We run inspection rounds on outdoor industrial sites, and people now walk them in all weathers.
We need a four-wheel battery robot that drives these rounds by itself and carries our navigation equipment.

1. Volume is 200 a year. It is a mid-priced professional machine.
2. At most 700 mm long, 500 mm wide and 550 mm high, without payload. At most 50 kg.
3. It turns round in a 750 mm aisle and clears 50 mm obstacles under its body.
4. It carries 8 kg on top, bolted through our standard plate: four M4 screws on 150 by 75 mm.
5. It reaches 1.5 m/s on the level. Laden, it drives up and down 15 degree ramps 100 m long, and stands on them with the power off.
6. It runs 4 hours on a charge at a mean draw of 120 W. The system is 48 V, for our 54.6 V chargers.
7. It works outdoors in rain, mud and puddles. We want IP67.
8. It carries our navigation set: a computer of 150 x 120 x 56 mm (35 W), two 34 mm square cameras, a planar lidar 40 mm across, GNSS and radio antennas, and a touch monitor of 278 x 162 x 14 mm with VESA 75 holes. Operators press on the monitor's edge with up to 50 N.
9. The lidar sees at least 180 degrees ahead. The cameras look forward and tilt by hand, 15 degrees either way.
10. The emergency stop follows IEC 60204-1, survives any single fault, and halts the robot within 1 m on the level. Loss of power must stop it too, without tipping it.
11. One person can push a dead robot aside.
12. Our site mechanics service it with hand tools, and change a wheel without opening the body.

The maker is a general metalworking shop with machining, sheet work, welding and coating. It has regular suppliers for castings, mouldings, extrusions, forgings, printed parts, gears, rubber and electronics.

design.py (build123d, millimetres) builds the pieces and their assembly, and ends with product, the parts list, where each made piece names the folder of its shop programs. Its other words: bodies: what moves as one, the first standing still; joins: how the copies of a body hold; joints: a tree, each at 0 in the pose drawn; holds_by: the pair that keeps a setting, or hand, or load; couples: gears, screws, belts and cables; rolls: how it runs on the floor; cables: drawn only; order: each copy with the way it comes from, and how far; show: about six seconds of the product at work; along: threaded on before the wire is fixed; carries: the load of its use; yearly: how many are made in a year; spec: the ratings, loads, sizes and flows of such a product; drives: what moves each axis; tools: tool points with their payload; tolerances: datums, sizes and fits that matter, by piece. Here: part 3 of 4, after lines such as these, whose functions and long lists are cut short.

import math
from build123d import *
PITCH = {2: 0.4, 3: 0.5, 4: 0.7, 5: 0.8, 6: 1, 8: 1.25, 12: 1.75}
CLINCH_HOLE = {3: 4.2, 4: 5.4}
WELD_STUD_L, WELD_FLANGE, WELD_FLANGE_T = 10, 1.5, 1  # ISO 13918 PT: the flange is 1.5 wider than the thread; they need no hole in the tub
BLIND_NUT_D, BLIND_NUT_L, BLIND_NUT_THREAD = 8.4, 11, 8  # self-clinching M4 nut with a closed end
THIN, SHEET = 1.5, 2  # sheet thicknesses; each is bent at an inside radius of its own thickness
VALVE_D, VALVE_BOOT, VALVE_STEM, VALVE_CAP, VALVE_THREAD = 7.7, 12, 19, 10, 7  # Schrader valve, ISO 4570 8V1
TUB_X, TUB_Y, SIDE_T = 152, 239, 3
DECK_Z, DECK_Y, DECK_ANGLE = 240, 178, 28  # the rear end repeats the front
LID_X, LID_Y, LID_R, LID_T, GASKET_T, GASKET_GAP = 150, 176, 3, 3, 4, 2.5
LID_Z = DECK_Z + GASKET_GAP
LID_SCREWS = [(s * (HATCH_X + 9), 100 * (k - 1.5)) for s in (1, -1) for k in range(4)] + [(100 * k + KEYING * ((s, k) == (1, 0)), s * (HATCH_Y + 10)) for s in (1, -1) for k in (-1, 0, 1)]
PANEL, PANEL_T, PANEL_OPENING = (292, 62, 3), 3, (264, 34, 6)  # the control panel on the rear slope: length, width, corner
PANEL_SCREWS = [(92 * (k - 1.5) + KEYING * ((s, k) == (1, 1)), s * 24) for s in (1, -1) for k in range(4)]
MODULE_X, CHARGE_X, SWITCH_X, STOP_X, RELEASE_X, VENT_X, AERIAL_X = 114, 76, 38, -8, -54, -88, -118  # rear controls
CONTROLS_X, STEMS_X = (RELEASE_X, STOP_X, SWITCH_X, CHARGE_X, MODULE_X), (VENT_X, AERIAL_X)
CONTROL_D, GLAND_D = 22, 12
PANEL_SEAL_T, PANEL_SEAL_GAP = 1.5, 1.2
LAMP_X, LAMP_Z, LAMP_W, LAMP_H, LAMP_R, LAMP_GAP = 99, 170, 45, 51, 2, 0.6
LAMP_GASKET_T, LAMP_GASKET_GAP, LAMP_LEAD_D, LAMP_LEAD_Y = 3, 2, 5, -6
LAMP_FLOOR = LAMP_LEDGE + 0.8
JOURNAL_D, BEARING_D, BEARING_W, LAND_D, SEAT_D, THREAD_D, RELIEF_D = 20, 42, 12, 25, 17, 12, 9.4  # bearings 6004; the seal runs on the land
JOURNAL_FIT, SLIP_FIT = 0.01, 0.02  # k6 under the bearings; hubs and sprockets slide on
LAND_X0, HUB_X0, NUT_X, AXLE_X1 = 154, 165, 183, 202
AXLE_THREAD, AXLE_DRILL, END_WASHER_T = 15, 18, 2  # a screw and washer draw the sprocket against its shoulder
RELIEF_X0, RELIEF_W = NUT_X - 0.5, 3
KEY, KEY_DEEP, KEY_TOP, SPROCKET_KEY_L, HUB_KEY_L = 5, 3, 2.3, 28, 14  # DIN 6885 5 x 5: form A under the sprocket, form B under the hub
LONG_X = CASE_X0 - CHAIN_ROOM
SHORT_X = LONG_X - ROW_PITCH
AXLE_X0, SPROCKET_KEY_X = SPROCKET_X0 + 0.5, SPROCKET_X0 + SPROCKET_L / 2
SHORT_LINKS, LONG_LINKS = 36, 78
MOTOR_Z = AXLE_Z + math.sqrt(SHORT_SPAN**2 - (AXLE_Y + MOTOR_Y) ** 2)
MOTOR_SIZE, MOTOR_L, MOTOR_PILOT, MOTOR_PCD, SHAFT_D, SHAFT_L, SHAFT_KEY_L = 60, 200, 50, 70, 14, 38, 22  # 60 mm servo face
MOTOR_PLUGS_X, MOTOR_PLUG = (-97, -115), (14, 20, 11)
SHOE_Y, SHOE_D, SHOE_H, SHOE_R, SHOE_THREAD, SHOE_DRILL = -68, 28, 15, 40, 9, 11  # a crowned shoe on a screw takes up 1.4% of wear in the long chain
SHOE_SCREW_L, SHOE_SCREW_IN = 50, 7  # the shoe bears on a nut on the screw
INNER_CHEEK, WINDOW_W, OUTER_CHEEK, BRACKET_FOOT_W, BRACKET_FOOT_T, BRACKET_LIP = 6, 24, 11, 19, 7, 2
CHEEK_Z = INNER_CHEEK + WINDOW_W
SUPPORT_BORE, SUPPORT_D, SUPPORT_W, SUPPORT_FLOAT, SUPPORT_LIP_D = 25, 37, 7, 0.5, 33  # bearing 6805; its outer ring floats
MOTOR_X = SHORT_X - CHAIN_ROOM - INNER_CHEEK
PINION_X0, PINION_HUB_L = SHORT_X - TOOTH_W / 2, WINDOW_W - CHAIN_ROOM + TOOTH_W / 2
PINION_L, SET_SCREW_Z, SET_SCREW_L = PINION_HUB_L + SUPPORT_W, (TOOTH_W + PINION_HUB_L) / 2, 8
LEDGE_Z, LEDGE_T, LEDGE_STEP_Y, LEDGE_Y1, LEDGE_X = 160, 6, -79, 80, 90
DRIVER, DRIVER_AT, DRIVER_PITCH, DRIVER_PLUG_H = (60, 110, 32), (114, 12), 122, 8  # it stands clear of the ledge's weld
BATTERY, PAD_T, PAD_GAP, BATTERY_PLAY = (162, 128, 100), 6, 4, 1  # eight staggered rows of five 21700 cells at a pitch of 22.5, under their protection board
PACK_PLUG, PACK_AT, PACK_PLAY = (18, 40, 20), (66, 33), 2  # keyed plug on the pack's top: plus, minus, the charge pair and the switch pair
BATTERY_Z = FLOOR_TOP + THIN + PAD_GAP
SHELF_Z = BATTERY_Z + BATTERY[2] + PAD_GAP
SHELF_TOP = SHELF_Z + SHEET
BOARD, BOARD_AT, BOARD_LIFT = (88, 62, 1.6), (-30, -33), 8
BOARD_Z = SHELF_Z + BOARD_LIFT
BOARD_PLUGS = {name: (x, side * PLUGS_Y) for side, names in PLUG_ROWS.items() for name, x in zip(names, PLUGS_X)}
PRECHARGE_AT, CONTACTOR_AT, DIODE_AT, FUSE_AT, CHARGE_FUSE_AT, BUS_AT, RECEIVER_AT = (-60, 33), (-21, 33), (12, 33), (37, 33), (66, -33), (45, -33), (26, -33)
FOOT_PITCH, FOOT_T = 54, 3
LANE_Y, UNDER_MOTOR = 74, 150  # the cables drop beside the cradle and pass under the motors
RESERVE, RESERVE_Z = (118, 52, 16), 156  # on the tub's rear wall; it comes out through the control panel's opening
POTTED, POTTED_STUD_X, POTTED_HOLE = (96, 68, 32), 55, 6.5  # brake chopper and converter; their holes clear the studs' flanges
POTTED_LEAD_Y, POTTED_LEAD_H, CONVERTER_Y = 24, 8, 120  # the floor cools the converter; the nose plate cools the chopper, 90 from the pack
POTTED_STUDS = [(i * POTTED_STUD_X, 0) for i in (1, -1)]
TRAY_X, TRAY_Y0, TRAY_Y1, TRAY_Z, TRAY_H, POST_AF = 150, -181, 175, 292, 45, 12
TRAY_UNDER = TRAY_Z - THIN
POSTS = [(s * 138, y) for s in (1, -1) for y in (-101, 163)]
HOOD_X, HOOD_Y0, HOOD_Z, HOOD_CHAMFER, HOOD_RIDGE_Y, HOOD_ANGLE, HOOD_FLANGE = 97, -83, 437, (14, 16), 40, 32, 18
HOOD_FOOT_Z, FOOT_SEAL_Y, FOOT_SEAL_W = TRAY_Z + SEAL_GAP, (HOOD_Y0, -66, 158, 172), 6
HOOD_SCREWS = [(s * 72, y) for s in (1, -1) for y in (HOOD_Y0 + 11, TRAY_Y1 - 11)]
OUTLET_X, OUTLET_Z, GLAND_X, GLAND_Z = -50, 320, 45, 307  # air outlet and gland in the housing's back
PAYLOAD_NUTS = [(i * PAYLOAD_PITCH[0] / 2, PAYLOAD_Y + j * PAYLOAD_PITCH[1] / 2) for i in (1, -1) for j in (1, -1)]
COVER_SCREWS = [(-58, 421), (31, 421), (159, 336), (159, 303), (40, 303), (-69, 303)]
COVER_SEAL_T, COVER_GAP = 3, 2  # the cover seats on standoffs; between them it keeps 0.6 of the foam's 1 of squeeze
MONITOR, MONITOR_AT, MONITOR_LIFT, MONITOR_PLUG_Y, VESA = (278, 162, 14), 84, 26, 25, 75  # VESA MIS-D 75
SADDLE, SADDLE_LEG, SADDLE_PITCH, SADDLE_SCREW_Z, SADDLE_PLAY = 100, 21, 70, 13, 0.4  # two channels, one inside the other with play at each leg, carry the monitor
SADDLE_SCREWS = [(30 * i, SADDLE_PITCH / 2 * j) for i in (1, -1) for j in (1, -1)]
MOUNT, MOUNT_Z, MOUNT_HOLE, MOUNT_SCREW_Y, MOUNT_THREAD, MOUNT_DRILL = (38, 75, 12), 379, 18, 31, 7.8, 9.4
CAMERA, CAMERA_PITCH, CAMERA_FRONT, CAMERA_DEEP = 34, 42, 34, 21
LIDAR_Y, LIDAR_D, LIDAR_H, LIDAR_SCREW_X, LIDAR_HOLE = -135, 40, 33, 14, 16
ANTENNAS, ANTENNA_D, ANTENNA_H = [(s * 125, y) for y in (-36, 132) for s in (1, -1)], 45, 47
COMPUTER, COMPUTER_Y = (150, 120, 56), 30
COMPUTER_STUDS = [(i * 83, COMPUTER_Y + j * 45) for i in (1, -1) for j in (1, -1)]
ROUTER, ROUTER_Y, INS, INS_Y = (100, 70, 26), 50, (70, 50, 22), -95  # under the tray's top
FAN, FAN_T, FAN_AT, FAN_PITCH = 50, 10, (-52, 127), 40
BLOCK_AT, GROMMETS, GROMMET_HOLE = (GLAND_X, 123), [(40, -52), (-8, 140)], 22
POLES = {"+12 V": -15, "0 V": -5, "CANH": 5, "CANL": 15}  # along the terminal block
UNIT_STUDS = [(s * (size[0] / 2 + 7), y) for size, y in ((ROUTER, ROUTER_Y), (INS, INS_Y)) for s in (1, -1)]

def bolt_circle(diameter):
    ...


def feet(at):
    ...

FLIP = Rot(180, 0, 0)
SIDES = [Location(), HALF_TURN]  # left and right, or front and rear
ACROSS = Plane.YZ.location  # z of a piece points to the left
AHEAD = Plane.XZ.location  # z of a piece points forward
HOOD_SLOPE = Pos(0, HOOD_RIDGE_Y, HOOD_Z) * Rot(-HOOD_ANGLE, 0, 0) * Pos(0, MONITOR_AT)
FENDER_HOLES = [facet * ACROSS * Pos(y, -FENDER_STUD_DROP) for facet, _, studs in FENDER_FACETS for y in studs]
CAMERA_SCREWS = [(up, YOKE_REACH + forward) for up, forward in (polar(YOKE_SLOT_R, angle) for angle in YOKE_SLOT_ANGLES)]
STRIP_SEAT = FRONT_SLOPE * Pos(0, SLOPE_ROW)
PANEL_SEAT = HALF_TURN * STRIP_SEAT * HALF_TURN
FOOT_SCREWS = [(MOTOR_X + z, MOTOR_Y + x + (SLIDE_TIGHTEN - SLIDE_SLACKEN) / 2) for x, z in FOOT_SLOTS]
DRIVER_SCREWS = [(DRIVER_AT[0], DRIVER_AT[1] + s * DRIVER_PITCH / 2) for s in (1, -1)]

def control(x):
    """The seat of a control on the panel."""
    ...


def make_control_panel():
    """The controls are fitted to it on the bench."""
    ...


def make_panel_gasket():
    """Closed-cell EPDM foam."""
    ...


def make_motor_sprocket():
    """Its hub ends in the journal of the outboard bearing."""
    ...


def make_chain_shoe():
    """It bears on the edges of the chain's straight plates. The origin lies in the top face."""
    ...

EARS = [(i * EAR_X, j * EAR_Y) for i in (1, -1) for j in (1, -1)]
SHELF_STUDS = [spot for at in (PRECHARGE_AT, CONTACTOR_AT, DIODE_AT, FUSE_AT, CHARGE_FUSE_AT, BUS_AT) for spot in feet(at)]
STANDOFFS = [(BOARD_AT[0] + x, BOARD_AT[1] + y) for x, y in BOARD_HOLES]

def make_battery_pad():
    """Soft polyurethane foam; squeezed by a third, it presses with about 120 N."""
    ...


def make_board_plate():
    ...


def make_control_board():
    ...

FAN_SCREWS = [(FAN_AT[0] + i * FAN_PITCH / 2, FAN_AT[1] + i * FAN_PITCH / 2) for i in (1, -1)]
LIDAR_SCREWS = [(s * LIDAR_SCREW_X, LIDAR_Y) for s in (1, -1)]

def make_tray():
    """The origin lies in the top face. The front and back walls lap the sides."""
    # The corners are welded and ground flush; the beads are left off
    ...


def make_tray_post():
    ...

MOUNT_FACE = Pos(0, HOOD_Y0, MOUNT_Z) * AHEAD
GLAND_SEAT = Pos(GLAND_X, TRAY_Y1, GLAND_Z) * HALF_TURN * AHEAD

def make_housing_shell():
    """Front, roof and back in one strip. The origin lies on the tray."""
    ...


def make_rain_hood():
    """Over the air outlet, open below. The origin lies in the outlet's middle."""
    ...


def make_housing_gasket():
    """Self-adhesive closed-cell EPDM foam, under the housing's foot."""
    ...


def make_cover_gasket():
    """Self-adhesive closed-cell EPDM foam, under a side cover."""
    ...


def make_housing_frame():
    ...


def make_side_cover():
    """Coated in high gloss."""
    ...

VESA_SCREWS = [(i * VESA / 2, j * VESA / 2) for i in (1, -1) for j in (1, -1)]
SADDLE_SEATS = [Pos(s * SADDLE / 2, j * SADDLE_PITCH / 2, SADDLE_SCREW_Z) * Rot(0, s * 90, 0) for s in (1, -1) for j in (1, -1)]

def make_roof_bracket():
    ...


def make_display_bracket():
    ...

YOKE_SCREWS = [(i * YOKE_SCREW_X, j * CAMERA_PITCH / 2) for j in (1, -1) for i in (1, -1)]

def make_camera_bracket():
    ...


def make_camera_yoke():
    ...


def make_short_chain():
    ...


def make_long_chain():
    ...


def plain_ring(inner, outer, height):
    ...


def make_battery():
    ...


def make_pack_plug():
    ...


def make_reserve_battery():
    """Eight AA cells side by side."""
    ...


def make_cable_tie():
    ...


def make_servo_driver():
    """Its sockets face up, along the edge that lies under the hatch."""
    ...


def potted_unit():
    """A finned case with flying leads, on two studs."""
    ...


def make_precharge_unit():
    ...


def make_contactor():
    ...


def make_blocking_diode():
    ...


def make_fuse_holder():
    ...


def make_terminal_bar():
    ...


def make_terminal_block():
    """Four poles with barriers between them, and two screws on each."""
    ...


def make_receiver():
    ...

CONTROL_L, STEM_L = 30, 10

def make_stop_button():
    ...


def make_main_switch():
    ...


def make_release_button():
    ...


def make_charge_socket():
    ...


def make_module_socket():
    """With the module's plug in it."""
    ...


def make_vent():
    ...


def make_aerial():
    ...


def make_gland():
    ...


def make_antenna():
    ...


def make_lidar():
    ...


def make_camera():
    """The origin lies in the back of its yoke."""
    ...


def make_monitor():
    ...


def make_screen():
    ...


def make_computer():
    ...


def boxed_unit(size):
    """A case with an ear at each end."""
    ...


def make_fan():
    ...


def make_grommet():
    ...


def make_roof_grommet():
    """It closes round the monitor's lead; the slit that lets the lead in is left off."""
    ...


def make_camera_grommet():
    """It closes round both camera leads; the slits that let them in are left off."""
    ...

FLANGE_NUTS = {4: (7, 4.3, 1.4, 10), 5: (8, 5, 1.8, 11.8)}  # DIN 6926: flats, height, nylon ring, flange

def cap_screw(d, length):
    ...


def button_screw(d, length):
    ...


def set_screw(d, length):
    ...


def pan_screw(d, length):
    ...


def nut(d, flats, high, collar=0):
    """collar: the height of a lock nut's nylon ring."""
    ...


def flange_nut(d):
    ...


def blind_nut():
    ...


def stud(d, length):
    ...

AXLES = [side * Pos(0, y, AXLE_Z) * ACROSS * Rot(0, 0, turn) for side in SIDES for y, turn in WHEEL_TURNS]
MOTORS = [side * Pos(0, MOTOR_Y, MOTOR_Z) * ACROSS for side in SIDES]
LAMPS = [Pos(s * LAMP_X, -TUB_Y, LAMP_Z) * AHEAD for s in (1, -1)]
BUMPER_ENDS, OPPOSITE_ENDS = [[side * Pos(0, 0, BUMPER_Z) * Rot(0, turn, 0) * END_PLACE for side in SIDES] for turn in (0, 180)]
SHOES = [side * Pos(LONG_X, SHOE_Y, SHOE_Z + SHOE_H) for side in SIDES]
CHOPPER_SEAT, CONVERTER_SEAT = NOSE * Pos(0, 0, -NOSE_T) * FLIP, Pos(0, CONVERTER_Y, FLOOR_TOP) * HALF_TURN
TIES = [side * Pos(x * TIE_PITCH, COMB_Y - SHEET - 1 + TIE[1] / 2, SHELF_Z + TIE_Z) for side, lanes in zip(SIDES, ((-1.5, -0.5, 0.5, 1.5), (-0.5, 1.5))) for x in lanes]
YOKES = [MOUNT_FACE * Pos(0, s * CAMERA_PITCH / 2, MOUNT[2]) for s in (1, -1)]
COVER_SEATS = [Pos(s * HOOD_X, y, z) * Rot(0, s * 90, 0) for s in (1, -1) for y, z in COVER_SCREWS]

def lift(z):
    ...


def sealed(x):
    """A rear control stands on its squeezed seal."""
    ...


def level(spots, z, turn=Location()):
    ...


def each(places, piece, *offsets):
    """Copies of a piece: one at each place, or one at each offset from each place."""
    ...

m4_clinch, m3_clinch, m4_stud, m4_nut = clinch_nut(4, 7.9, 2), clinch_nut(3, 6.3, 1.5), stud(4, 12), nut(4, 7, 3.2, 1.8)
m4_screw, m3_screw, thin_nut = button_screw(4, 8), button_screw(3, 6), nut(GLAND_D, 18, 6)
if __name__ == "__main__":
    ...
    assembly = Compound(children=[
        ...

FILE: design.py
        *each(SIDES, cap_screw(8, 16), *level(FOOT_SCREWS, LEDGE_Z + BRACKET_FOOT_T + 1.6)),  # Drive screw, nylon patch
        *each(MOTORS, make_motor_sprocket(), lift(PINION_X0)),  # Motor sprocket
        *each(MOTORS, set_screw(5, SET_SCREW_L), Pos(-(SHAFT_D - SLIP_FIT) / 2 - SET_SCREW_L, 0, PINION_X0 + SET_SCREW_Z) * Rot(0, -90, 0)),  # Set screw, thread lock
        *each(MOTORS, plain_ring(SUPPORT_BORE, 28.8, SUPPORT_W), lift(MOTOR_X + CHEEK_Z)),  # Outboard bearing inner ring
        *each(MOTORS, plain_ring(29.2, SUPPORT_D, SUPPORT_W), lift(MOTOR_X + CHEEK_Z)),  # Outboard bearing outer ring
        *each(SIDES, make_short_chain(), ACROSS * lift(SHORT_X)),  # Short chain
        *each(SIDES, make_long_chain(), ACROSS * lift(LONG_X)),  # Long chain
        *each(SHOES, make_chain_shoe()),  # Chain shoe
        *each(SHOES, set_screw(8, SHOE_SCREW_L), lift(SHOE_SCREW_L - SHOE_SCREW_IN)),  # Shoe screw
        *each(SHOES + [side * Pos(LONG_X, SHOE_Y, LEDGE_Z) for side in SIDES], nut(8, 13, 4)),  # Shoe lock nut
        *each(SIDES, make_servo_driver(), Pos(*DRIVER_AT, LEDGE_Z)),  # Servo driver
        *each(SIDES, button_screw(4, 10), *level(DRIVER_SCREWS, LEDGE_Z + FOOT_T)),  # Driver screw, thread lock
        CHOPPER_SEAT * potted_unit(),  # Brake chopper-1
        CONVERTER_SEAT * potted_unit(),  # Converter-1
        *each([CHOPPER_SEAT, CONVERTER_SEAT], flange_nut(4), *level(POTTED_STUDS, FOOT_T)),  # Floor nut
        *each([lift(z - (PAD_GAP + PAD_T) / 2) for z in (BATTERY_Z, SHELF_Z)], make_battery_pad()),  # Battery pad
        lift(BATTERY_Z) * make_battery(),  # Battery-1
        Pos(*PACK_AT, BATTERY_Z + BATTERY[2]) * make_pack_plug(),  # Pack plug-1
        Pos(0, TUB_Y - SHEET, RESERVE_Z) * AHEAD * make_reserve_battery(),  # Reserve battery-1
        lift(SHELF_Z) * make_board_plate(),  # Board plate-1
        *each(level(EARS, SHELF_TOP), m4_screw),  # Board plate screw, thread lock
        *each(level(SHELF_STUDS, SHELF_Z), m4_stud),  # Board plate stud
        *each(level(SHELF_STUDS, SHELF_TOP + FOOT_T), m4_nut),  # Board plate nut
        *each(level(STANDOFFS, SHELF_Z), plain_ring(3, CLINCH_HOLE[3], BOARD_LIFT)),  # Standoff
        *each(TIES, make_cable_tie()),  # Cable tie
        Pos(*BOARD_AT, BOARD_Z) * make_control_board(),  # Control board-1
        *each(level(STANDOFFS, BOARD_Z + BOARD[2]), m3_screw),  # Board screw, thread lock
        Pos(*PRECHARGE_AT, SHELF_TOP) * make_precharge_unit(),  # Precharge unit-1
        Pos(*CONTACTOR_AT, SHELF_TOP) * make_contactor(),  # Contactor-1
        Pos(*DIODE_AT, SHELF_TOP) * make_blocking_diode(),  # Blocking diode-1
        Pos(*FUSE_AT, SHELF_TOP) * make_fuse_holder(),  # Fuse holder-1
        Pos(*CHARGE_FUSE_AT, SHELF_TOP) * make_fuse_holder(),  # Charge fuse holder-1
        Pos(*BUS_AT, SHELF_TOP) * make_terminal_bar(),  # Bus bar-1
        Pos(*RECEIVER_AT, SHELF_TOP) * make_receiver(),  # Radio receiver-1
        PANEL_SEAT * lift((GASKET_GAP - GASKET_T) / 2) * make_panel_gasket(),  # Panel gasket-1
        PANEL_SEAT * lift(GASKET_GAP) * make_control_panel(),  # Control panel-1
        *each([control(0)], button_screw(4, 10), *level(PANEL_SCREWS, 0)),  # Panel screw, thread lock
        sealed(RELEASE_X) * make_release_button(),  # Brake release button-1
        sealed(STOP_X) * make_stop_button(),  # Stop button-1
        sealed(SWITCH_X) * make_main_switch(),  # Main switch-1
        sealed(CHARGE_X) * make_charge_socket(),  # Charge socket-1
        sealed(MODULE_X) * make_module_socket(),  # Module socket-1
        *each(map(control, CONTROLS_X), plain_ring(CONTROL_D, CONTROL_D + 8, PANEL_SEAL_T), lift((PANEL_SEAL_GAP - PANEL_SEAL_T) / 2)),  # Panel seal
        *each(map(control, CONTROLS_X), nut(CONTROL_D, 26, 4), lift(-PANEL_T) * FLIP),  # Panel nut
        sealed(VENT_X) * make_vent(),  # Pressure vent-1
        sealed(AERIAL_X) * make_aerial(),  # Receiver antenna-1
        *each(map(control, STEMS_X), plain_ring(GLAND_D, GLAND_D + 6, PANEL_SEAL_T), lift((PANEL_SEAL_GAP - PANEL_SEAL_T) / 2)),  # Stem seal
        *each(map(control, STEMS_X), thin_nut, lift(-PANEL_T) * FLIP),  # Thin nut
        *each(level(POSTS, LID_Z), stud(6, 12)),  # Post stud
        *each(level(POSTS, LID_Z + LID_T), make_tray_post()),  # Tray post
        lift(TRAY_Z) * make_tray(),  # Tray-1
        *each(level(POSTS, TRAY_Z), button_screw(6, 12)),  # Tray screw, thread lock
        *each(level(COMPUTER_STUDS + feet(BLOCK_AT), TRAY_UNDER) + level(UNIT_STUDS, TRAY_Z, FLIP), m4_stud),  # Tray stud
        *each(level(COMPUTER_STUDS, TRAY_Z + SHEET) + level(feet(BLOCK_AT), TRAY_Z + FOOT_T) + level(UNIT_STUDS, TRAY_UNDER - SHEET, FLIP), m4_nut),  # Tray nut
        Pos(0, COMPUTER_Y, TRAY_Z) * make_computer(),  # Computer-1
        Pos(*BLOCK_AT, TRAY_Z) * make_terminal_block(),  # Terminal block-1
        Pos(0, ROUTER_Y, TRAY_UNDER) * FLIP * boxed_unit(ROUTER),  # Router-1
        Pos(0, INS_Y, TRAY_UNDER) * FLIP * boxed_unit(INS),  # Inertial unit-1
        Pos(*FAN_AT, TRAY_Z) * make_fan(),  # Fan-1
        *each(level(FAN_SCREWS, TRAY_UNDER, FLIP), m3_clinch),  # Fan nut

        *each(level(FAN_SCREWS, TRAY_Z + FAN_T), cap_screw(3, 16)),  # Fan screw, thread lock
        *each(level(GROMMETS, TRAY_Z), make_grommet()),  # Grommet
        Pos(0, LIDAR_Y, TRAY_Z) * make_lidar(),  # Lidar-1
        *each(level(LIDAR_SCREWS, TRAY_UNDER, FLIP), m3_screw),  # Lidar screw, thread lock
        *each(level(ANTENNAS[:2], TRAY_Z), make_antenna()),  # GNSS antenna
        *each(level(ANTENNAS[2:], TRAY_Z), make_antenna()),  # Radio antenna
        *each(level(ANTENNAS, TRAY_UNDER, FLIP), thin_nut),  # Thin nut
        lift(TRAY_Z) * make_housing_shell(),  # Housing shell-1
        *each([Pos(x, 0, TRAY_Z) for x in (HOOD_X - SHEET, -HOOD_X)], make_housing_frame(), ACROSS),  # Housing frame
        Pos(OUTLET_X, TRAY_Y1, OUTLET_Z) * make_rain_hood(),  # Rain hood-1
        lift(TRAY_Z) * make_housing_gasket(),  # Housing gasket-1
        *each(level(PAYLOAD_NUTS, HOOD_Z - THIN, FLIP), blind_nut()),  # Payload nut
        *each(level(HOOD_SCREWS, HOOD_FOOT_Z + THIN), m4_clinch),  # Housing nut
        *each(level(HOOD_SCREWS, TRAY_UNDER, FLIP), m4_screw),  # Housing screw, thread lock
        *each([Pos(x, 0, TRAY_Z) for x in (HOOD_X, -HOOD_X - COVER_SEAL_T)], make_cover_gasket(), ACROSS),  # Cover gasket
        *each([Pos(x, 0, TRAY_Z) for x in (HOOD_X + COVER_GAP, -HOOD_X - COVER_GAP - SHEET)], make_side_cover(), ACROSS),  # Side cover
        *each(COVER_SEATS, plain_ring(3, CLINCH_HOLE[3], SHEET + COVER_GAP), lift(-SHEET)),  # Cover standoff
        *each(COVER_SEATS, m3_screw, lift(COVER_GAP + SHEET)),  # Cover screw, nylon patch
        GLAND_SEAT * make_gland(),  # Gland-1
        GLAND_SEAT * lift(-THIN) * FLIP * thin_nut,  # Thin nut-7
        HOOD_SLOPE * make_roof_bracket(),  # Roof bracket-1
        *each([HOOD_SLOPE], m4_clinch, *level(SADDLE_SCREWS, -THIN, FLIP)),  # Roof nut
        *each([HOOD_SLOPE], m4_screw, *level(SADDLE_SCREWS, SHEET)),  # Roof screw, thread lock
        HOOD_SLOPE * make_display_bracket(),  # Display bracket-1
        *each([HOOD_SLOPE * seat for seat in SADDLE_SEATS], m4_clinch, lift(-2 * SHEET - SADDLE_PLAY) * FLIP),  # Bracket nut
        *each([HOOD_SLOPE], m4_screw, *SADDLE_SEATS),  # Bracket screw, thread lock
        HOOD_SLOPE * Pos(0, MONITOR_PLUG_Y) * make_roof_grommet(),  # Roof grommet-1
        HOOD_SLOPE * lift(MONITOR_LIFT) * make_monitor(),  # Monitor-1
        HOOD_SLOPE * lift(MONITOR_LIFT + MONITOR[2]) * make_screen(),  # Monitor screen-1
        *each([HOOD_SLOPE], m4_screw, *level(VESA_SCREWS, MONITOR_LIFT - SHEET, FLIP)),  # Monitor screw, thread lock
        MOUNT_FACE * make_camera_grommet(),  # Camera grommet-1
        MOUNT_FACE * make_camera_bracket(),  # Camera bracket-1
        *each([MOUNT_FACE], m4_screw, *level([(0, MOUNT_SCREW_Y), (0, -MOUNT_SCREW_Y)], -THIN, FLIP)),  # Camera bracket screw, thread lock
        *each(YOKES, make_camera_yoke()),  # Camera yoke
        *each([MOUNT_FACE], m3_screw, *level(YOKE_SCREWS, MOUNT[2] + THIN)),  # Yoke screw, thread lock
        *each(YOKES, make_camera()),  # Camera
        *each(YOKES, pan_screw(2, 5), *[Pos(s * (CAMERA / 2 + THIN), y, z) * Rot(0, s * 90, 0) for s in (1, -1) for y, z in CAMERA_SCREWS]),  # Camera screw, nylon patch
    ])


# ---------------------------------------------------------------- the product


def some(name, *numbers):
    return [f"{name}-{k}" for k in numbers]


def every(name, count):
    return some(name, *range(1, count + 1))


def nth(name, k, count=1):
    """The copies that belong to the k-th wheel, side or lamp, counted from 0."""
    return some(name, *range(k * count + 1, (k + 1) * count + 1))


def way(place, x=0, y=0, z=1):
    return [round(v, 4) for v in (place * Pos(x, y, z)).position - place.position]


def spot(place, x=0, y=0, z=0):
    return [round(v, 2) for v in (place * Pos(x, y, z)).position]


def put(copies, direction=(0, 0, 1), travel=30):
    return {"put": [copies] if isinstance(copies, str) else copies, "from": list(direction), "travel": travel}


def led_in(copies, *moves):
    """A step whose way has corners: the moves lead from the place outward."""
    return {"put": [copies] if isinstance(copies, str) else copies, "path": [list(move) for move in moves]}


def made(name, material, finish):
    return {name: {"folder": name.lower().replace(" ", "_"), "material": material, "finish": finish}}


def thread(male, d, start, end, pitch=None):
    return {"male": male, "d": d, "pitch": pitch or PITCH[d], "from": list(start), "to": list(end)}


def unit(name, finish, grams, *threads, **more):
    return {"bought": name, "finish": finish, "grams": grams, **({"threads": list(threads)} if threads else {}), **more}


BLACK, GREY, YELLOW, RED = "#17181a paint", "#d2d4d3 paint", "#f5cf08 paint", "#c4160f paint"
S235, S355, DC01, C45, AL_BAR, AL_SHEET = "mild steel S235", "structural steel S355", "steel DC01", "steel C45", "aluminium 6061-T6", "aluminium 5052-H32"
GEARMOTOR = "servo gearmotor 48 V 250 W 3000 rpm 0.8 N m, planetary gearbox 20:1, brake 12 V 8 W 0.8 N m rated for emergency stops, encoder 2500 lines"
TUBE, DISPLAY = "inner tube 2.50-4 with straight valve", "touch monitor 11.6 inch 12 V 8 W, VESA 75"
PACK = "lithium-ion battery 48 V 12 Ah, 13S3P, with protection board (BMS), thermistor, on/off input and a charge port with blocking diode"
CONTROL_THREAD = thread(True, CONTROL_D, (0, 0, 0), (0, 0, -12), 1)
STEM_THREAD = thread(True, GLAND_D, (0, 0, 0), (0, 0, -STEM_L), 1.5)
BUMPER_GREY = "#303236 paint"

PIECES = {
    **made("Side plate", S235, BLACK), **made("Belly", S235, BLACK), **made("Nose plate", S235, BLACK), **made("Front plate", S235, BLACK), **made("Deck", S235, BLACK),
    **made("Ledge", S235, BLACK), **made("Ledge rib", S235, BLACK), **made("Ledge web", S235, BLACK), **made("Bumper lug", S235, BLACK), **made("Battery cradle", DC01, BLACK),
    **made("Lid", AL_SHEET, BLACK), **made("Lid boss", S235, BLACK), **made("Lid gasket", "foam", "black foam"), **made("Control panel", AL_SHEET, BLACK), **made("Panel gasket", "foam", "black foam"),
    **made("Front strip", S355, YELLOW), **made("Fender", S355, YELLOW), **made("Bumper bar", S235, BUMPER_GREY), **made("Bumper end", S235, BUMPER_GREY), **made("Opposite bumper end", S235, BUMPER_GREY),
    **made("Lamp plate", S235, BLACK), **made("Lamp gasket", "foam", "black foam"), **made("Lamp lens", "acrylic", "clear"), **made("Lamp body", S235, BLACK),
    **made("Axle", "stainless steel 420", "stainless steel"), **made("Bearing housing", AL_BAR, "aluminium"), **made("Bearing spacer", C45, "blackened steel"), **made("Hub", C45, BLACK), **made("Rim half", S235, RED),
    **made("Wheel sprocket", C45, "blackened steel"), **made("Twin sprocket", C45, "blackened steel"), **made("Motor sprocket", C45, "blackened steel"),
    **made("Drive bracket", AL_BAR, "aluminium"), **made("Chain shoe", "acetal (POM)", "white plastic"),
    **made("Battery pad", "foam", "dark grey foam"), **made("Board plate", AL_SHEET, "aluminium"), **made("Control board", "FR4", "green"),
    **made("Tray", DC01, GREY), **made("Tray post", AL_BAR, "aluminium"), **made("Housing shell", DC01, GREY), **made("Housing frame", DC01, GREY), **made("Rain hood", DC01, GREY),
    **made("Side cover", AL_SHEET, "#46474a paint"), **made("Housing gasket", "foam", "black foam"), **made("Cover gasket", "foam", "black foam"),
    **made("Roof bracket", AL_SHEET, BLACK), **made("Display bracket", AL_SHEET, BLACK), **made("Camera bracket", AL_BAR, "aluminium"), **made("Camera yoke", AL_SHEET, BLACK),
    "Tyre": unit("lug tyre 2.50-4, 4 ply", "#2c2d2d rubber", 680, material="rubber NR"),
    "Inner tube": unit(TUBE, "black rubber", 120, material="rubber"),
    "Valve stem": unit(TUBE, "chrome", 5, thread(True, VALVE_D, (0, 0, VALVE_STEM), (0, 0, VALVE_STEM - VALVE_THREAD), 0.794), material="brass C360"),
    "Valve cap": unit("valve cap 8V1", "black plastic", 0.4, thread(False, VALVE_D, (0, 0, 0), (0, 0, VALVE_THREAD), 0.794), material="PP"),
    "Rim bolt, thread lock": unit("hexagon flange bolt DIN 6921 M6x10, 8.8", "zinc steel", 6, thread(True, 6, (0, 0, 0), (0, 0, -10)), material="bolt steel 23MnB4"),
    "Gearmotor": unit(GEARMOTOR, "#2a2c30 paint", 2600, *[thread(False, 5, (x, y, 0), (x, y, -10)) for x, y in bolt_circle(MOTOR_PCD)]),
    "Gearmotor shaft": unit(GEARMOTOR, "steel", 100),
    "Short chain": unit(f"roller chain 06B-1, {SHORT_LINKS} links", "steel", 140),
    "Long chain": unit(f"roller chain 06B-1, {LONG_LINKS} links", "steel", 305),
    "Key": unit(f"parallel key DIN 6885 A 5x5x{SPROCKET_KEY_L}", "steel", 5.3, material=C45),
    "Hub key": unit(f"parallel key DIN 6885 B 5x5x{HUB_KEY_L}", "steel", 2.7, material=C45),
    "Sprocket washer": unit("extra large washer ISO 7094 M6", "zinc steel", 5.4, material=S235),
    "Circlip": unit("circlip DIN 472 42x1.75", "blackened steel", 5, material="spring steel", flexible=True),
    "Shaft circlip": unit("circlip DIN 471 20x1.2", "blackened steel", 1.3, material="spring steel", flexible=True),
    "Lip seal": unit("shaft lip seal DIN 3760 AS 25x42x7, two lips, stainless spring", "black rubber", 12, material="rubber NBR"),
    "LED": unit("COB LED lamp 12 V 3 W with driver", "#eef07a plastic", 4),
    "Battery": unit(PACK, "#2456a8 plastic", 3270),
    "Pack plug": unit(PACK, "#e8c21a plastic", 30, material="PA6"),
    "Reserve battery": unit("lithium primary battery 12 V 3 Ah, eight AA cells, with 3 A fuse and plug", "#e8c21a plastic", 130),
    "Cable tie": unit("releasable cable tie 3.6 x 100", "black plastic", 0.3, material="PA6", flexible=True),
    "Servo driver": unit("servo driver 48 V 20 A, CANopen, with two STO inputs that also cut its brake output (SBC), and forced brake release", "#33363b paint", 400),
    "Brake chopper": unit("brake chopper 57 V with resistor 6.8 ohm, 200 W on a metal plate, with thermistor, potted", "aluminium", 330),
    "Blocking diode": unit("ideal diode module 60 V 40 A, two terminals", "aluminium", 45),
    "Converter": unit("DC-DC converter 48 V to 12 V 10 A, fused, potted", "aluminium", 300),
    "Precharge unit": unit("precharge relay 48 V with resistor 10 ohm and contactor output at 90%, control 12 V", "black plastic", 45),
    "Contactor": unit("DC contactor 48 V 50 A with mirror contact, coil 12 V 3 W", "black plastic", 130),
    "Fuse holder": unit("fuse holder with MIDI fuse 30 A 58 V", "black plastic", 40),
    "Charge fuse holder": unit("fuse holder with blade fuse 5 A 58 V", "black plastic", 25),
    "Bus bar": unit("terminal bar, 4 ways, 60 A", "black plastic", 35),
    "Terminal block": unit("barrier terminal block, 4 poles, 20 A", "black plastic", 35),
    "Radio receiver": unit("radio receiver 2.4 GHz, S.BUS, 5 V, outside antenna", "black plastic", 15),
    "Receiver antenna": unit("stub antenna 2.4 GHz, IP67", "black plastic", 15, STEM_THREAD),
    "Stop button": unit("emergency stop button 22 mm, latching, two normally closed contacts, IP67", "#c8201a plastic", 60, CONTROL_THREAD),
    "Brake release button": unit("push button 22 mm, guarded, momentary, 12 V 3 A, IP67", "#2456a8 plastic", 35, CONTROL_THREAD),
    "Main switch": unit("selector switch 22 mm, make contact 60 V 1 A, break contact 12 V 3 A, IP67", "black plastic", 45, CONTROL_THREAD),
    "Charge socket": unit("charge socket 54.6 V 5 A with cap and break contact, keyed, IP67", "black plastic", 35, CONTROL_THREAD),
    "Module socket": unit("circular socket with plug, 4 poles 10 A, keyed, IP67", "black plastic", 50, CONTROL_THREAD),
    "Panel nut": unit("panel nut M22x1", "zinc steel", 6, thread(False, CONTROL_D, (0, 0, 0), (0, 0, 4), 1)),
    **{name: unit(f"weld stud ISO 13918 PT M{d} x {WELD_STUD_L}", "stainless steel", grams, thread(True, d, (0, 0, WELD_STUD_L), (0, 0, WELD_FLANGE_T)), material="stainless steel 304")
       for name, d, grams in (("Fender stud", 5, 1.5), ("Floor stud", 4, 1))},
    **{name: unit(f"nylon-insert flange nut DIN 6926 M{d}", "stainless steel", grams, thread(False, d, (0, 0, 0), (0, 0, sum(FLANGE_NUTS[d][1:3]))), material="stainless steel 304")
       for name, d, grams in (("Fender nut", 5, 2.2), ("Floor nut", 4, 1.4))},
    **{name: unit("self-clinching blind nut M4", "stainless steel", 4, thread(False, 4, (0, 0, 0), (0, 0, BLIND_NUT_THREAD)), material="stainless steel 304") for name in ("Strip nut", "Payload nut")},
    "Panel seal": unit("flat gasket 22 x 30 x 1.5", "black rubber", 0.5, material="rubber EPDM"),
    "Stem seal": unit("flat gasket 12 x 18 x 1.5", "black rubber", 0.2, material="rubber EPDM"),
    "Lead bush": unit("sleeve grommet for a 5 mm hole", "black rubber", 0.2, material="rubber EPDM"),
    "Pressure vent": unit("membrane pressure vent M12x1.5, IP67", "black plastic", 3, STEM_THREAD),
    "Computer": unit("fanless navigation computer 12 V 35 W, with CAN", "#3a3d42 paint", 1300),
    "Router": unit("4G and Wi-Fi router 12 V 5 W, outside antennas", "#3a3d42 paint", 280),
    "Inertial unit": unit("GNSS receiver with inertial sensor (IMU), USB, outside antennas", "#3a3d42 paint", 120),
    "Fan": unit("fan 50 x 10, 12 V 1 W", "black plastic", 20),
    "Grommet": unit("cable grommet for a 22 mm hole", "black rubber", 2, material="rubber EPDM"),
    "Roof grommet": unit("split sealing grommet for a 22 mm hole, one 5 mm cable, IP65", "black rubber", 3, material="rubber EPDM"),
    "Camera grommet": unit("split sealing grommet for a 22 mm hole, two 3 mm cables, IP65", "black rubber", 3, material="rubber EPDM"),
    "Lidar": unit("planar lidar scanner 12 m, USB", "#0e0e10 plastic", 45, *[thread(False, 3, (s * LIDAR_SCREW_X, 0, 0), (s * LIDAR_SCREW_X, 0, 6)) for s in (1, -1)]),
    "GNSS antenna": unit("GNSS helix antenna, stud mount", "#0e0e10 plastic", 60, STEM_THREAD),
    "Radio antenna": unit("4G and Wi-Fi antenna, stud mount", "#0e0e10 plastic", 60, STEM_THREAD),
    "Monitor": unit(DISPLAY, "#45454c paint", 750, *[thread(False, 4, (x, y, 0), (x, y, 8)) for x, y in VESA_SCREWS]),
    "Monitor screen": unit(DISPLAY, "#0b0c10 plastic", 95, material="glass"),
    "Camera": unit("USB camera 34 x 34 with M12 lens", "#1b1b1d paint", 45, *[thread(False, 2, (s * CAMERA / 2, y, z), (s * (CAMERA / 2 - 5), y, z)) for s in (1, -1) for y, z in CAMERA_SCREWS]),
    **{name: {"bought": size, **({"finish": "stainless steel"} if size.startswith(("ISO7380", "ISO7045")) else {})} for size, names in {
        "BEARING 6004": ["Bearing inner ring", "Bearing outer ring"], "BEARING 6805": ["Outboard bearing inner ring", "Outboard bearing outer ring"],  # sealed, 2RS; balls and seals are left off
        "ORING 74x2": ["O-ring"], "GLAND M12": ["Gland"], "STANDOFF M3x8": ["Standoff"], f"STANDOFF M3x{SHEET + COVER_GAP}": ["Cover standoff"],
        "CLINCH M4": ["Cradle nut", "Housing nut", "Roof nut", "Bracket nut"], "CLINCH M3": ["Fan nut"],
        "STUD M4x12": ["Board plate stud", "Tray stud"], "STUD M6x12": ["Post stud"],
        "ISO10511 M4": ["Board plate nut", "Tray nut"], "ISO7040 M12": ["Axle nut"], "ISO4035 M12x1.5": ["Thin nut"], "ISO4035 M8": ["Shoe lock nut"],
        "ISO7089 M12": ["Axle washer"], "ISO7089 M8": ["Drive washer"],
        f"ISO4026 M5x{SET_SCREW_L}": ["Set screw, thread lock"], f"ISO4026 M8x{SHOE_SCREW_L}": ["Shoe screw"], "ISO7045 M2x5": ["Camera screw, nylon patch"],
        "ISO4762 M8x16": ["Drive screw, nylon patch"], "ISO4762 M6x12": ["Axle housing screw, thread lock", "Bumper screw, thread lock"], "ISO4762 M6x16": ["Sprocket screw, thread lock"], "ISO4762 M3x16": ["Fan screw, thread lock"],
        "ISO7380 M6x12": ["Tray screw, thread lock"], "ISO7380 M5x12": ["Gearbox screw, thread lock"], "ISO7380 M4x10": ["Lid screw, thread lock", "Panel screw, thread lock", "Driver screw, thread lock"],
        "ISO7380 M4x8": ["Strip screw, thread lock", "Board plate screw, thread lock", "Housing screw, thread lock", "Roof screw, thread lock", "Bracket screw, thread lock", "Monitor screw, thread lock", "Camera bracket screw, thread lock"],
        "ISO7380 M3x6": ["Cover screw, nylon patch", "Lamp screw, nylon patch", "Board screw, thread lock", "Lidar screw, thread lock", "Yoke screw, thread lock"],
    }.items() for name in names},
}
PIECES["Lamp screw, nylon patch"]["finish"] = "blackened steel"  # blackened stainless steel
PIECES["Strip screw, thread lock"]["finish"] = YELLOW  # stainless steel, the heads painted like the strip
PIECES["Axle housing screw, thread lock"]["finish"] = PIECES["Bumper screw, thread lock"]["finish"] = "zinc steel"
PIECES["Axle"]["threads"] = [thread(True, THREAD_D, (0, 0, RELIEF_X0 + RELIEF_W - AXLE_X0), (0, 0, AXLE_X1 - AXLE_X0)), thread(False, 6, (0, 0, 0), (0, 0, AXLE_THREAD))]

WHEEL_NAMES = ["front left wheel", "rear left wheel", "rear right wheel", "front right wheel"]
DRIVE_NAMES = ["left drive", "right drive"]
CAMERA_NAMES = ["upper camera", "lower camera"]
AXLE_SPROCKETS = [f"{name} sprocket-{k}" for k in (1, 2) for name in ("Twin", "Wheel")]
TURNING = [("Axle", 1), ("Key", 1), ("Hub key", 1), ("Bearing inner ring", 2), ("Bearing spacer", 1), ("Shaft circlip", 1), ("Sprocket washer", 1), ("Sprocket screw, thread lock", 1), ("Hub", 1), ("Axle washer", 1), ("Axle nut", 1),
           ("Rim half", 2), ("Rim bolt, thread lock", 4), ("Tyre", 1), ("Inner tube", 1), ("Valve stem", 1), ("Valve cap", 1)]
BODIES = {
    "chassis": ["Belly-1"],
    **{name: [*[copy for piece, count in TURNING for copy in nth(piece, k, count)], AXLE_SPROCKETS[k]] for k, name in enumerate(WHEEL_NAMES)},
    **{name: [f"{piece}-{k}" for piece in ("Gearmotor shaft", "Motor sprocket", "Set screw, thread lock", "Outboard bearing inner ring")] for k, name in enumerate(DRIVE_NAMES, 1)},
    **{name: [*nth("Camera", k), *nth("Camera screw, nylon patch", k, 6)] for k, name in enumerate(CAMERA_NAMES)},
}


def joined(how, one, others):
    return [[other, one, how] for other in others]


LID_BOSSES = every("Lid boss", len(LID_SCREWS) + len(PANEL_SCREWS))
JOINS = [
    # The tub is MIG welded all round, its bosses, lugs and lamp bodies TIG welded tight, its studs stud welded and the cradle spot welded.
    # The housing and bumpers are TIG welded and ground flush, and the rain hood is spot welded. No beads are drawn
    *[join for side in every("Side plate", 2) for join in joined("weld", side, ["Belly-1", "Nose plate-1", "Front plate-1", "Deck-1"])],
    ["Belly-1", "Nose plate-1", "weld"], ["Nose plate-1", "Front plate-1", "weld"], ["Front plate-1", "Deck-1", "weld"], ["Deck-1", "Belly-1", "weld"], ["Battery cradle-1", "Belly-1", "weld"],
    *[join for k in (0, 1) for join in joined("weld", f"Side plate-{k + 1}", nth("Ledge", k) + nth("Ledge rib", k) + nth("Ledge web", k, 2) + nth("Fender stud", k, len(FENDER_HOLES)))],
    *[join for k in (0, 1) for join in joined("weld", f"Ledge-{k + 1}", nth("Ledge rib", k) + nth("Ledge web", k, 2)) + joined("weld", f"Bumper bar-{k + 1}", nth("Bumper end", k) + nth("Opposite bumper end", k))],
    *joined("weld", "Nose plate-1", nth("Floor stud", 0, 2)), *joined("weld", "Belly-1", nth("Floor stud", 1, 2) + every("Ledge rib", 2) + nth("Bumper lug", 1, 2)),
    *joined("weld", "Deck-1", LID_BOSSES), *joined("weld", "Front plate-1", every("Lamp body", 2) + nth("Bumper lug", 0, 2)),
    *joined("weld", "Housing shell-1", every("Housing frame", 2) + ["Rain hood-1"]),
    # Nuts, studs and standoffs are self-clinching: the sheet flows into their undercuts, which are left off
    *joined("press", "Battery cradle-1", every("Cradle nut", 4)), *joined("press", "Deck-1", every("Strip nut", 3)),
    *joined("press", "Board plate-1", every("Board plate stud", len(SHELF_STUDS)) + every("Standoff", 4)), *joined("press", "Lid-1", every("Post stud", 4)),
    *joined("press", "Tray-1", every("Tray stud", 10) + every("Fan nut", 2)), *joined("press", "Housing shell-1", every("Housing nut", 4) + every("Roof nut", 4) + every("Payload nut", 4)),
    *joined("press", "Roof bracket-1", every("Bracket nut", 4)), *[[f"Lead bush-{k}", f"Lamp body-{k}", "press"] for k in (1, 2)],
    *[join for k in (0, 1) for join in joined("press", f"Housing frame-{k + 1}", nth("Cover standoff", k, len(COVER_SCREWS))) + joined("press", f"Motor sprocket-{k + 1}", nth("Outboard bearing inner ring", k))],
    *[join for k in range(4) for join in joined("press", f"Axle-{k + 1}", nth("Bearing inner ring", k, 2)) + joined("press", f"Bearing housing-{k + 1}", nth("Lip seal", k))],
    # The tube's air, at 2 bar, presses the tyre's beads on the rim
    *[join for k in range(4) for join in joined("press", f"Tyre-{k + 1}", nth("Rim half", k, 2))],
    *joined("tie", "Board plate-1", every("Cable tie", len(TIES))),
    # Thermal adhesive holds the LEDs, and reclosable tape the reserve battery; the receiver, the pads and the module's gaskets are self-adhesive.
    *[[f"LED-{k}", f"Lamp body-{k}", "glue"] for k in (1, 2)], *[[f"Cover gasket-{k}", f"Housing frame-{k}", "glue"] for k in (1, 2)], ["Housing gasket-1", "Tray-1", "glue"],
    ["Reserve battery-1", "Belly-1", "glue"], ["Radio receiver-1", "Board plate-1", "glue"], ["Battery pad-1", "Battery cradle-1", "glue"], ["Battery pad-2", "Board plate-1", "glue"],
]

LEFT, RIGHT, FORE, AFT, UPWARD, BELOW = (1, 0, 0), (-1, 0, 0), (0, -1, 0), (0, 1, 0), (0, 0, 1), (0, 0, -1)
OUTWARD, ENDWARD = [LEFT, RIGHT], [FORE, AFT]


def wall_steps(k):
    return [put(nth("Side plate", k)), put(nth("Fender stud", k, len(FENDER_HOLES)), OUTWARD[k]), put(nth("Ledge", k), OUTWARD[1 - k]), put(nth("Ledge rib", k) + nth("Ledge web", k, 2), OUTWARD[1 - k], 70)]


def axle_steps(k):
    """An axle unit is built aside, lowered through the hatch and pushed out through the wall."""
    out, inward, axle = way(AXLES[k]), way(AXLES[k], z=-1), AXLES[k]
    bearings = [[f"Bearing inner ring-{n}", f"Bearing outer ring-{n}"] for n in (2 * k + 1, 2 * k + 2)]
    toward_middle = -math.copysign(33, axle.position.Y)
    return [
        {"group": f"spindle {k + 1}", "steps": [put(nth("Axle", k)), put(bearings[1], inward, 95), put(nth("Bearing spacer", k), inward, 85), put(bearings[0], inward, 65), put(nth("Shaft circlip", k), inward, 55)]},
        {"group": f"axle unit {k + 1}", "steps": [
            put(nth("Bearing housing", k)), put(f"@spindle {k + 1}", out, 105), put(nth("Circlip", k), out, 55), put(nth("Lip seal", k), out, 55), put(nth("O-ring", k), out, 60),
            put(nth("Key", k) + nth("Hub key", k), way(axle, 1, 0, 0), 15), put(AXLE_SPROCKETS[k], inward, 40), put(nth("Sprocket washer", k), inward), put(nth("Sprocket screw, thread lock", k), inward)]},
        led_in(f"@axle unit {k + 1}", way(axle, z=-118), (0, 0, 79), (0, toward_middle, 15), (0, 0, 100)),
        put(nth("Axle housing screw, thread lock", k, 4), out, 60),
    ]


def drive_steps(k):
    """A drive unit is built aside and stood on its ledge. Its two screws and the chain shoe's are turned from above, through the hatch."""
    motor, side = MOTORS[k], SIDES[k]
    out, inward = way(motor), way(motor, z=-1)
    return [
        {"group": f"shoe {k + 1}", "steps": [put(nth("Chain shoe", k)), put(nth("Shoe screw", k)), put(nth("Shoe lock nut", k), UPWARD, 45)]},
        led_in(f"@shoe {k + 1}", (0, 0, -40), way(side, -27, 0, 0), (0, 0, 170)), put(nth("Shoe lock nut", 2 + k), UPWARD, 90),
        {"group": f"drive unit {k + 1}", "steps": [
            put(nth("Drive bracket", k)), put(nth("Outboard bearing inner ring", k) + nth("Outboard bearing outer ring", k), inward, 45),
            led_in(nth("Motor sprocket", k), way(motor, z=-SUPPORT_W - 0.7), way(motor, 70, 0, 0)), put(nth("Gearmotor", k) + nth("Gearmotor shaft", k), inward, 45),
            put(nth("Gearbox screw, thread lock", k, 4), out, 70), put(nth("Set screw, thread lock", k), way(motor, -1, 0, 0), 35)]},
        led_in(f"@drive unit {k + 1}", (0, 0, 4), way(side, 7, 0, 0), way(side, 0, 5, 0), (0, 0, 100)),
        put(nth("Drive washer", k, 2), UPWARD, 90), put(nth("Drive screw, nylon patch", k, 2), UPWARD, 100),
        # The short chain is drawn through the bracket's window, over the standing teeth. Each chain is closed by a connecting link, drawn like the others
        {"put": nth("Short chain", k), "in_place": "threaded"}, {"put": nth("Long chain", k), "in_place": "threaded"},
        led_in(nth("Servo driver", k), (0, 0, 20), way(side, -17, 0, 0), (0, 0, 70)), put(nth("Driver screw, thread lock", k, 2), UPWARD, 100),
    ]


def wheel_steps(k):
    out, inward = way(AXLES[k]), way(AXLES[k], z=-1)
    return [
        {"group": f"wheel {k + 1}", "steps": [
            put(nth("Inner tube", k) + nth("Valve stem", k)), {"put": nth("Tyre", k), "in_place": "opened"},  # the empty tube is tucked into the tyre, and pumped up last
            put(f"Rim half-{2 * k + 1}", inward, 50), put(f"Rim half-{2 * k + 2}", out, 50), put(nth("Hub", k), inward, 50), put(nth("Rim bolt, thread lock", k, 4), out, 45), put(nth("Valve cap", k), out)]},
        put(f"@wheel {k + 1}", out, 70), put(nth("Axle washer", k), out, 50), put(nth("Axle nut", k), out, 50),
    ]


def lamp_steps(k):
    return [
        led_in(nth("Lead bush", k), (0, 12, 0), (-LAMPS[k].position.X, 0, 0), (0, 100, 0), (0, 0, 110)),
        *[put(nth(name, k), FORE) for name in ("LED", "Lamp gasket", "Lamp lens", "Lamp plate")], put(nth("Lamp screw, nylon patch", k, 4), FORE),
    ]


def bumper_steps(k):
    """A bumper is hung on its two lugs and screwed from below."""
    return [
        {"group": f"bumper {k + 1}", "steps": [put(nth("Bumper bar", k)), put(nth("Bumper end", k), way(BUMPER_ENDS[k], 1, 0, 0)), put(nth("Opposite bumper end", k), way(OPPOSITE_ENDS[k], 1, 0, 0))]},
        led_in(f"@bumper {k + 1}", (0, 0, 15), way(SIDES[k], 0, -40, 0)), put(nth("Bumper screw, thread lock", k, 2), BELOW),
    ]


STRIP_OUT, STRIP_IN, REAR_OUT, REAR_IN, ROOF_OUT, ROOF_IN = [way(seat, z=z) for seat in (STRIP_SEAT, PANEL_SEAT, HOOD_SLOPE) for z in (1, -1)]
ORDER = [  # The tub is bored, tapped and coated between its welding and the lamps, and the housing is coated before its cameras; cables go in with their units
    *wall_steps(0), put("Belly-1", RIGHT, 320), put(nth("Bumper lug", 1, 2), AFT),
    {"group": "nose", "steps": [put("Nose plate-1"), put(nth("Floor stud", 0, 2), way(CHOPPER_SEAT))]}, put("@nose", RIGHT, 320),
    {"group": "front", "steps": [put("Front plate-1"), put(every("Lamp body", 2), AFT), put(nth("Bumper lug", 0, 2), FORE)]}, put("@front", FORE),
    {"group": "cradle", "steps": [put("Battery cradle-1"), put(every("Cradle nut", 4), BELOW, 120)]}, put("@cradle", UPWARD, 200), put(nth("Floor stud", 1, 2), UPWARD, 200),
    {"group": "right wall", "steps": wall_steps(1)}, put("@right wall", RIGHT, 90),
    {"group": "deck", "steps": [put("Deck-1"), put(every("Strip nut", 3), STRIP_IN, 40), put(LID_BOSSES[:len(LID_SCREWS)], BELOW, 40), put(LID_BOSSES[len(LID_SCREWS):], REAR_IN, 40)]}, put("@deck", UPWARD, 50),
    *lamp_steps(0), *lamp_steps(1), *bumper_steps(0), *bumper_steps(1),
    put("Front strip-1", STRIP_OUT), put(every("Strip screw, thread lock", 3), STRIP_OUT),
    *[step for k in range(4) for step in axle_steps(k)],
    led_in("Brake chopper-1", way(CHOPPER_SEAT, z=14), (0, 55, 20), (0, 0, 60), (0, 15, 0), (0, 0, 100)), put(nth("Floor nut", 0, 2), way(CHOPPER_SEAT), 230),
    put("Converter-1", UPWARD, 200), put(nth("Floor nut", 1, 2), UPWARD, 200),
    *drive_steps(0), *drive_steps(1),
    put("Battery pad-1", UPWARD, 200), put(["Battery-1", "Pack plug-1"], UPWARD, 200),
    {"group": "electrics", "steps": [
        put("Board plate-1"), put(every("Board plate stud", len(SHELF_STUDS)) + every("Standoff", 4), BELOW, 15), put("Battery pad-2", BELOW), put("Control board-1"), put(every("Board screw, thread lock", 4)),
        put(["Precharge unit-1", "Contactor-1", "Blocking diode-1", "Fuse holder-1", "Charge fuse holder-1", "Bus bar-1", "Radio receiver-1"]), put(every("Board plate nut", len(SHELF_STUDS)))]},
    put("@electrics", UPWARD, 90), put(every("Board plate screw, thread lock", 4)),
    {"group": "controls", "steps": [
        put("Control panel-1"), put(every("Panel seal", len(CONTROLS_X)) + every("Stem seal", 2), REAR_OUT),
        put(["Brake release button-1", "Stop button-1", "Main switch-1", "Charge socket-1", "Module socket-1", "Pressure vent-1", "Receiver antenna-1"], REAR_OUT, 40),
        put(every("Panel nut", len(CONTROLS_X)) + every("Thin nut", 2), REAR_IN, 40)]},
    led_in("Reserve battery-1", (0, -22, 0), (0, 0, 150)), put("Panel gasket-1", REAR_OUT), put("@controls", REAR_OUT, 40), put(every("Panel screw, thread lock", len(PANEL_SCREWS)), REAR_OUT), {"put": every("Cable tie", len(TIES)), "in_place": "tied"},
    put("Lid gasket-1"),
    {"group": "lid", "steps": [put("Lid-1"), put(every("Post stud", 4), BELOW, 15), put(every("Tray post", 4))]}, put("@lid"), put(every("Lid screw, thread lock", len(LID_SCREWS))),
    *[step for k in (0, 1) for step in (put(nth("Fender", k), OUTWARD[k]), put(nth("Fender nut", k, len(FENDER_HOLES)), OUTWARD[k]))],
    *[step for k in range(4) for step in wheel_steps(k)],
    {"group": "roof bracket", "steps": [put("Roof bracket-1"), *[put(nth("Bracket nut", k, 2), OUTWARD[1 - k], 10) for k in (0, 1)]]},
    {"group": "housing", "steps": [
        put("Housing shell-1"), led_in(every("Housing nut", 4), (0, 0, 10), (200, 0, 0)), led_in(every("Roof nut", 4), way(HOOD_SLOPE, z=-10), (200, 0, 0)), put(every("Payload nut", 4), BELOW, 150), put("Rain hood-1", AFT),
        *[step for k in (0, 1) for step in ({"group": f"frame {k + 1}", "steps": [put(nth("Housing frame", k)), put(nth("Cover standoff", k, len(COVER_SCREWS)), OUTWARD[1 - k])]}, put(f"@frame {k + 1}", OUTWARD[k]))],
        put("Camera grommet-1", FORE, 10), put("Camera bracket-1", FORE), led_in(every("Camera bracket screw, thread lock", 2), (0, 50, 0), (0, 0, -140)),
        put(every("Camera yoke", 2), FORE), put(every("Yoke screw, thread lock", 4), FORE), put(every("Camera", 2), FORE),
        *[put([copy for k in (0, 2) for copy in nth("Camera screw, nylon patch", k + side, 3)], OUTWARD[side], 10) for side in (0, 1)],
        put("Gland-1", AFT), led_in("Thin nut-7", (0, -40, 0), (0, 0, -40)), put("Roof grommet-1", ROOF_OUT, 10), put("@roof bracket", ROOF_OUT), put(every("Roof screw, thread lock", 4), ROOF_OUT)]},
    {"group": "sensor module", "steps": [
        put("Tray-1"), put(some("Tray stud", *range(1, 7)) + every("Fan nut", 2), BELOW, 15), put(some("Tray stud", *range(7, 11)), UPWARD, 15), put(every("Grommet", 2) + ["Housing gasket-1"]),
        put(["Computer-1", "Terminal block-1", "Fan-1", "Lidar-1"]), put(some("Tray nut", *range(1, 7)) + every("Fan screw, thread lock", 2)),
        put(["Router-1", "Inertial unit-1"], BELOW, 50), put(some("Tray nut", *range(7, 11)) + every("Lidar screw, thread lock", 2), BELOW),
        put("@housing", UPWARD, 80), put(every("Housing screw, thread lock", 4), BELOW),
        *[step for k in (0, 1) for step in (put(nth("Cover gasket", k), OUTWARD[k]), put(nth("Side cover", k), OUTWARD[k]), put(nth("Cover screw, nylon patch", k, len(COVER_SCREWS)), OUTWARD[k]))],
        put(every("GNSS antenna", 2) + every("Radio antenna", 2), UPWARD, 15), put(some("Thin nut", 3, 4, 5, 6), BELOW)]},
    put("@sensor module", UPWARD, 60), put(every("Tray screw, thread lock", 4)),
    {"group": "display", "steps": [put("Display bracket-1"), put(["Monitor-1", "Monitor screen-1"], ROOF_OUT), put(every("Monitor screw, thread lock", 4), ROOF_IN)]},
    put("@display", ROOF_OUT), *[put(nth("Bracket screw, thread lock", k, 2), OUTWARD[k]) for k in (0, 1)],
]


def cable(d, colour, *corners, start="chassis"):
    """A cable through corners, each rounded to 3.4 diameters; start is the body that its first end is on."""
    spots, radius = [Vector(*corner) for corner in corners], 3.4 * d
    ways = [(b - a).normalized() for a, b in zip(spots, spots[1:])]
    through = [(spots[0], ways[0])]
    for corner, a, b in zip(spots[1:], ways, ways[1:]):
        half = math.radians(a.get_angle(b)) / 2
        reach = radius * math.tan(half)
        through += [(corner - a * reach, a), (corner + (b - a).normalized() * (radius / math.cos(half) - radius), (a + b).normalized()), (corner + b * reach, b)]
    through.append((spots[-1], ways[-1]))
    return {"d": d, "finish": f"{colour} rubber", "through": [["chassis" if k else start, [round(v, 2) for v in p], [round(v, 3) for v in t]] for k, (p, t) in enumerate(through)]}


def rise(at, z, to, dx=0, dy=0):
    """Straight up from a terminal at height z."""
    return [(at[0] + dx, at[1] + dy, height) for height in (z, to)]


def fall(*terminal, **offset):
    return rise(*terminal, **offset)[::-1]


def plug(name, to):
    return rise(BOARD_AT, BOARD_Z + BOARD[2], to, *BOARD_PLUGS[name])


def to_lane(side, x, z, to=UNDER_MOTOR):
    """Over the board plate's front (-1) or rear (1) edge at the height z, and down through its tie."""
    return [(x, side * LANE_Y, z), (x, side * LANE_Y, to)]


def to_potted(side, x, z):
    """Down between cradle and motor, onto the brake chopper (-1) or the converter (1)."""
    seat = CHOPPER_SEAT if side < 0 else CONVERTER_SEAT
    return [*to_lane(side, x, z, 142), *[(x, *spot(seat, 0, POTTED_LEAD_Y, POTTED_TOP + out)[1:]) for out in (18, 0)]]


def to_driver(side, socket, z):
    """Down into a socket of the driver on the left (1) or right (-1) ledge."""
    return fall((side * DRIVER_STRIP_X, side * DRIVER_SOCKETS[socket]), DRIVER_TOP, z)


def to_control(x, z=UNDER_MOTOR, depth=CONTROL_L):
    """Along a control's axis into its back, from the height z."""
    back = (sealed(x) * lift(-depth)).position
    return [(x, back.Y - (back.Z - z) * math.tan(math.radians(DECK_ANGLE)), z), tuple(back)]


def to_lamp(side):
    return [(side * LAMP_X, y, LAMP_Z + LAMP_LEAD_Y) for y in (-203, -TUB_Y + SHEET + LAMP_FLOOR)]


def from_poles(first, second, to, dx):
    """A pair of cores, from two neighbouring poles of the terminal block."""
    return rise(BLOCK_AT, BLOCK_TOP, to, dx, (POLES[first] + POLES[second]) / 2)

PRECHARGE_TOP, CONTACTOR_TOP, DIODE_TOP, FUSE_TOP, BUS_TOP, RECEIVER_TOP = [SHELF_TOP + height for height in (24, 42, 24, 24, 18, 12)]
PACK_TOP, BLOCK_TOP = BATTERY_Z + BATTERY[2] + PACK_PLUG[2], TRAY_Z + 18
POTTED_TOP = POTTED[2] + POTTED_LEAD_H
DRIVER_TOP, DRIVER_STRIP_X, DRIVER_MOTOR_Y = LEDGE_Z + DRIVER[2] + DRIVER_PLUG_H, DRIVER_AT[0] - 20, DRIVER_AT[1] + 28
DRIVER_SOCKETS = {"brake release": 15, "plus": 4, "minus": -6, "control": -28}
MOTOR_LEAD_Z = MOTOR_Z + (MOTOR_SIZE + MOTOR_PLUG[2]) / 2
COMPUTER_FRONT, COMPUTER_BACK, STEM_Z = COMPUTER_Y - COMPUTER[1] / 2, COMPUTER_Y + COMPUTER[1] / 2, TRAY_Z - STEM_L
POWER, WIRE, TWIN, CONTROL, PAIR, COAX = 3.5, 2.5, 4.5, 4.5, 3, 2  # 2.5 mm2 and 1 mm2 wires; 2 x 1 mm2; six small cores; small pairs and USB leads; antenna leads

# Rails
#   48 V, 24 A peak: battery > 30 A fuse > blocking diode > contactor > both servo drivers (6 A rated, 12 A peak each) and the brake chopper; back through the bus bar.
#     The main switch's make contact carries only the on/off input of the battery's protection board, a few milliamperes; that board switches the pack.
#     The precharge unit lies across the contactor. It fills the drivers' 2 mF through 10 ohm (5.5 A, 3 J) and closes the contactor at 90%, after 0.06 s.
#       The drivers idle at 3 W each, which lets the bus reach 95% even on an empty pack of 39 V.
#     The diode keeps all braking current out of the pack. A stop returns 80 J, and a descent of 15 degrees at full speed 190 W, of which the converter takes 60.
#     The chopper lies on the drivers' side of the contactor and takes the rest, up to 480 W, from 57 V. The nose plate sheds 1 W/K, so 130 W bring it to 80 C in 4.6 minutes, or 480 m.
#       The board reads its thermistor: from 70 C it slows a descent, to 0.4 m/s (45 W) at 80 C, and at 90 C it stops the robot on its brakes.
#   48 V, 2 A: blocking diode > converter, ahead of the contactor.
#   54.6 V, 3 A: charge socket > 5 A fuse > the battery's charge port, whose diode keeps the socket's pins dead.
#   12 V, 6 A: converter > control board (1 A) and > module socket > terminal block > computer, router and fan (5 A).
#   5 V and 3.3 V, 0.15 A: the control board's regulators > radio receiver, controller and CAN transceiver.
# Each round lead is drawn as one core, though all but the single 48 V wires hold two or more
# The control board's plugs are keyed by series and pin count; only the two lamps and the two drivers, whose pins are alike, have like plugs.
# Loads and inputs
#   Each motor and its brake: the servo driver beside its tail, by the motor cable; its encoder and Hall sensors: the same driver, by the encoder cable.
#   Servo drivers and computer: CAN from the control board.  Lamps: the board's lamp switch.  Radio receiver: the board's S.BUS input.
#   Emergency stop: two channels, each with its own contact in the button, its own lead and its own tie; IEC 60204-1 stop category 0.
#     Channel A switches 12 V, and runs on through the charge socket's break contact. Channel B switches 0 V, so a short between the two trips the fuse of A.
#     When either opens, it drops one of the two STO inputs of both drivers at once, without software, and that ends their torque and brake current. A drops the contactor's coil too.
#     A stop by command is a ramp, of 0.8 s from full speed (0.22 g). No command may be steeper.
#     The board's controller reads both channels, both STO lines and the contactor's mirror contact. If they disagree it drops the coil, and allows no start until all have been seen to fall.
#   Brakes: after a stop by command they close on the standing robot, and they hold 58 kg on 30 degrees. If the stop button is pressed or the supply fails at speed, they give 2 x 0.8 N m x 20 / 0.111 m = 288 N, and 320 N with the gears' drag.
#   Brake release button: while it is held, the reserve battery opens both brakes through the drivers, so that the robot can be pushed.
#     The reserve battery reaches it through the main switch's break contact, so the button is dead while the robot is on.
#   Cameras, lidar and inertial unit: USB of the computer.  Monitor: its video and 12 V outlet.  Router: Ethernet.  Fan: terminal block.
CABLES = [
    cable(POWER, "red", *rise(PACK_AT, PACK_TOP, 210, -5, -14), *fall(FUSE_AT, FUSE_TOP, 210, dy=14)),  # battery to fuse
    cable(POWER, "black", *rise(PACK_AT, PACK_TOP, 204, 0, -17), *fall(BUS_AT, BUS_TOP, 204, 2, 15)),  # battery to bus bar
    cable(POWER, "red", *rise(FUSE_AT, FUSE_TOP, 210, dy=-14), *fall(DIODE_AT, DIODE_TOP, 210, dy=-14)),  # fuse to diode
    cable(POWER, "red", *rise(DIODE_AT, DIODE_TOP, 228, dy=14), *fall(CONTACTOR_AT, CONTACTOR_TOP, 228, 8, 9)),  # diode to contactor
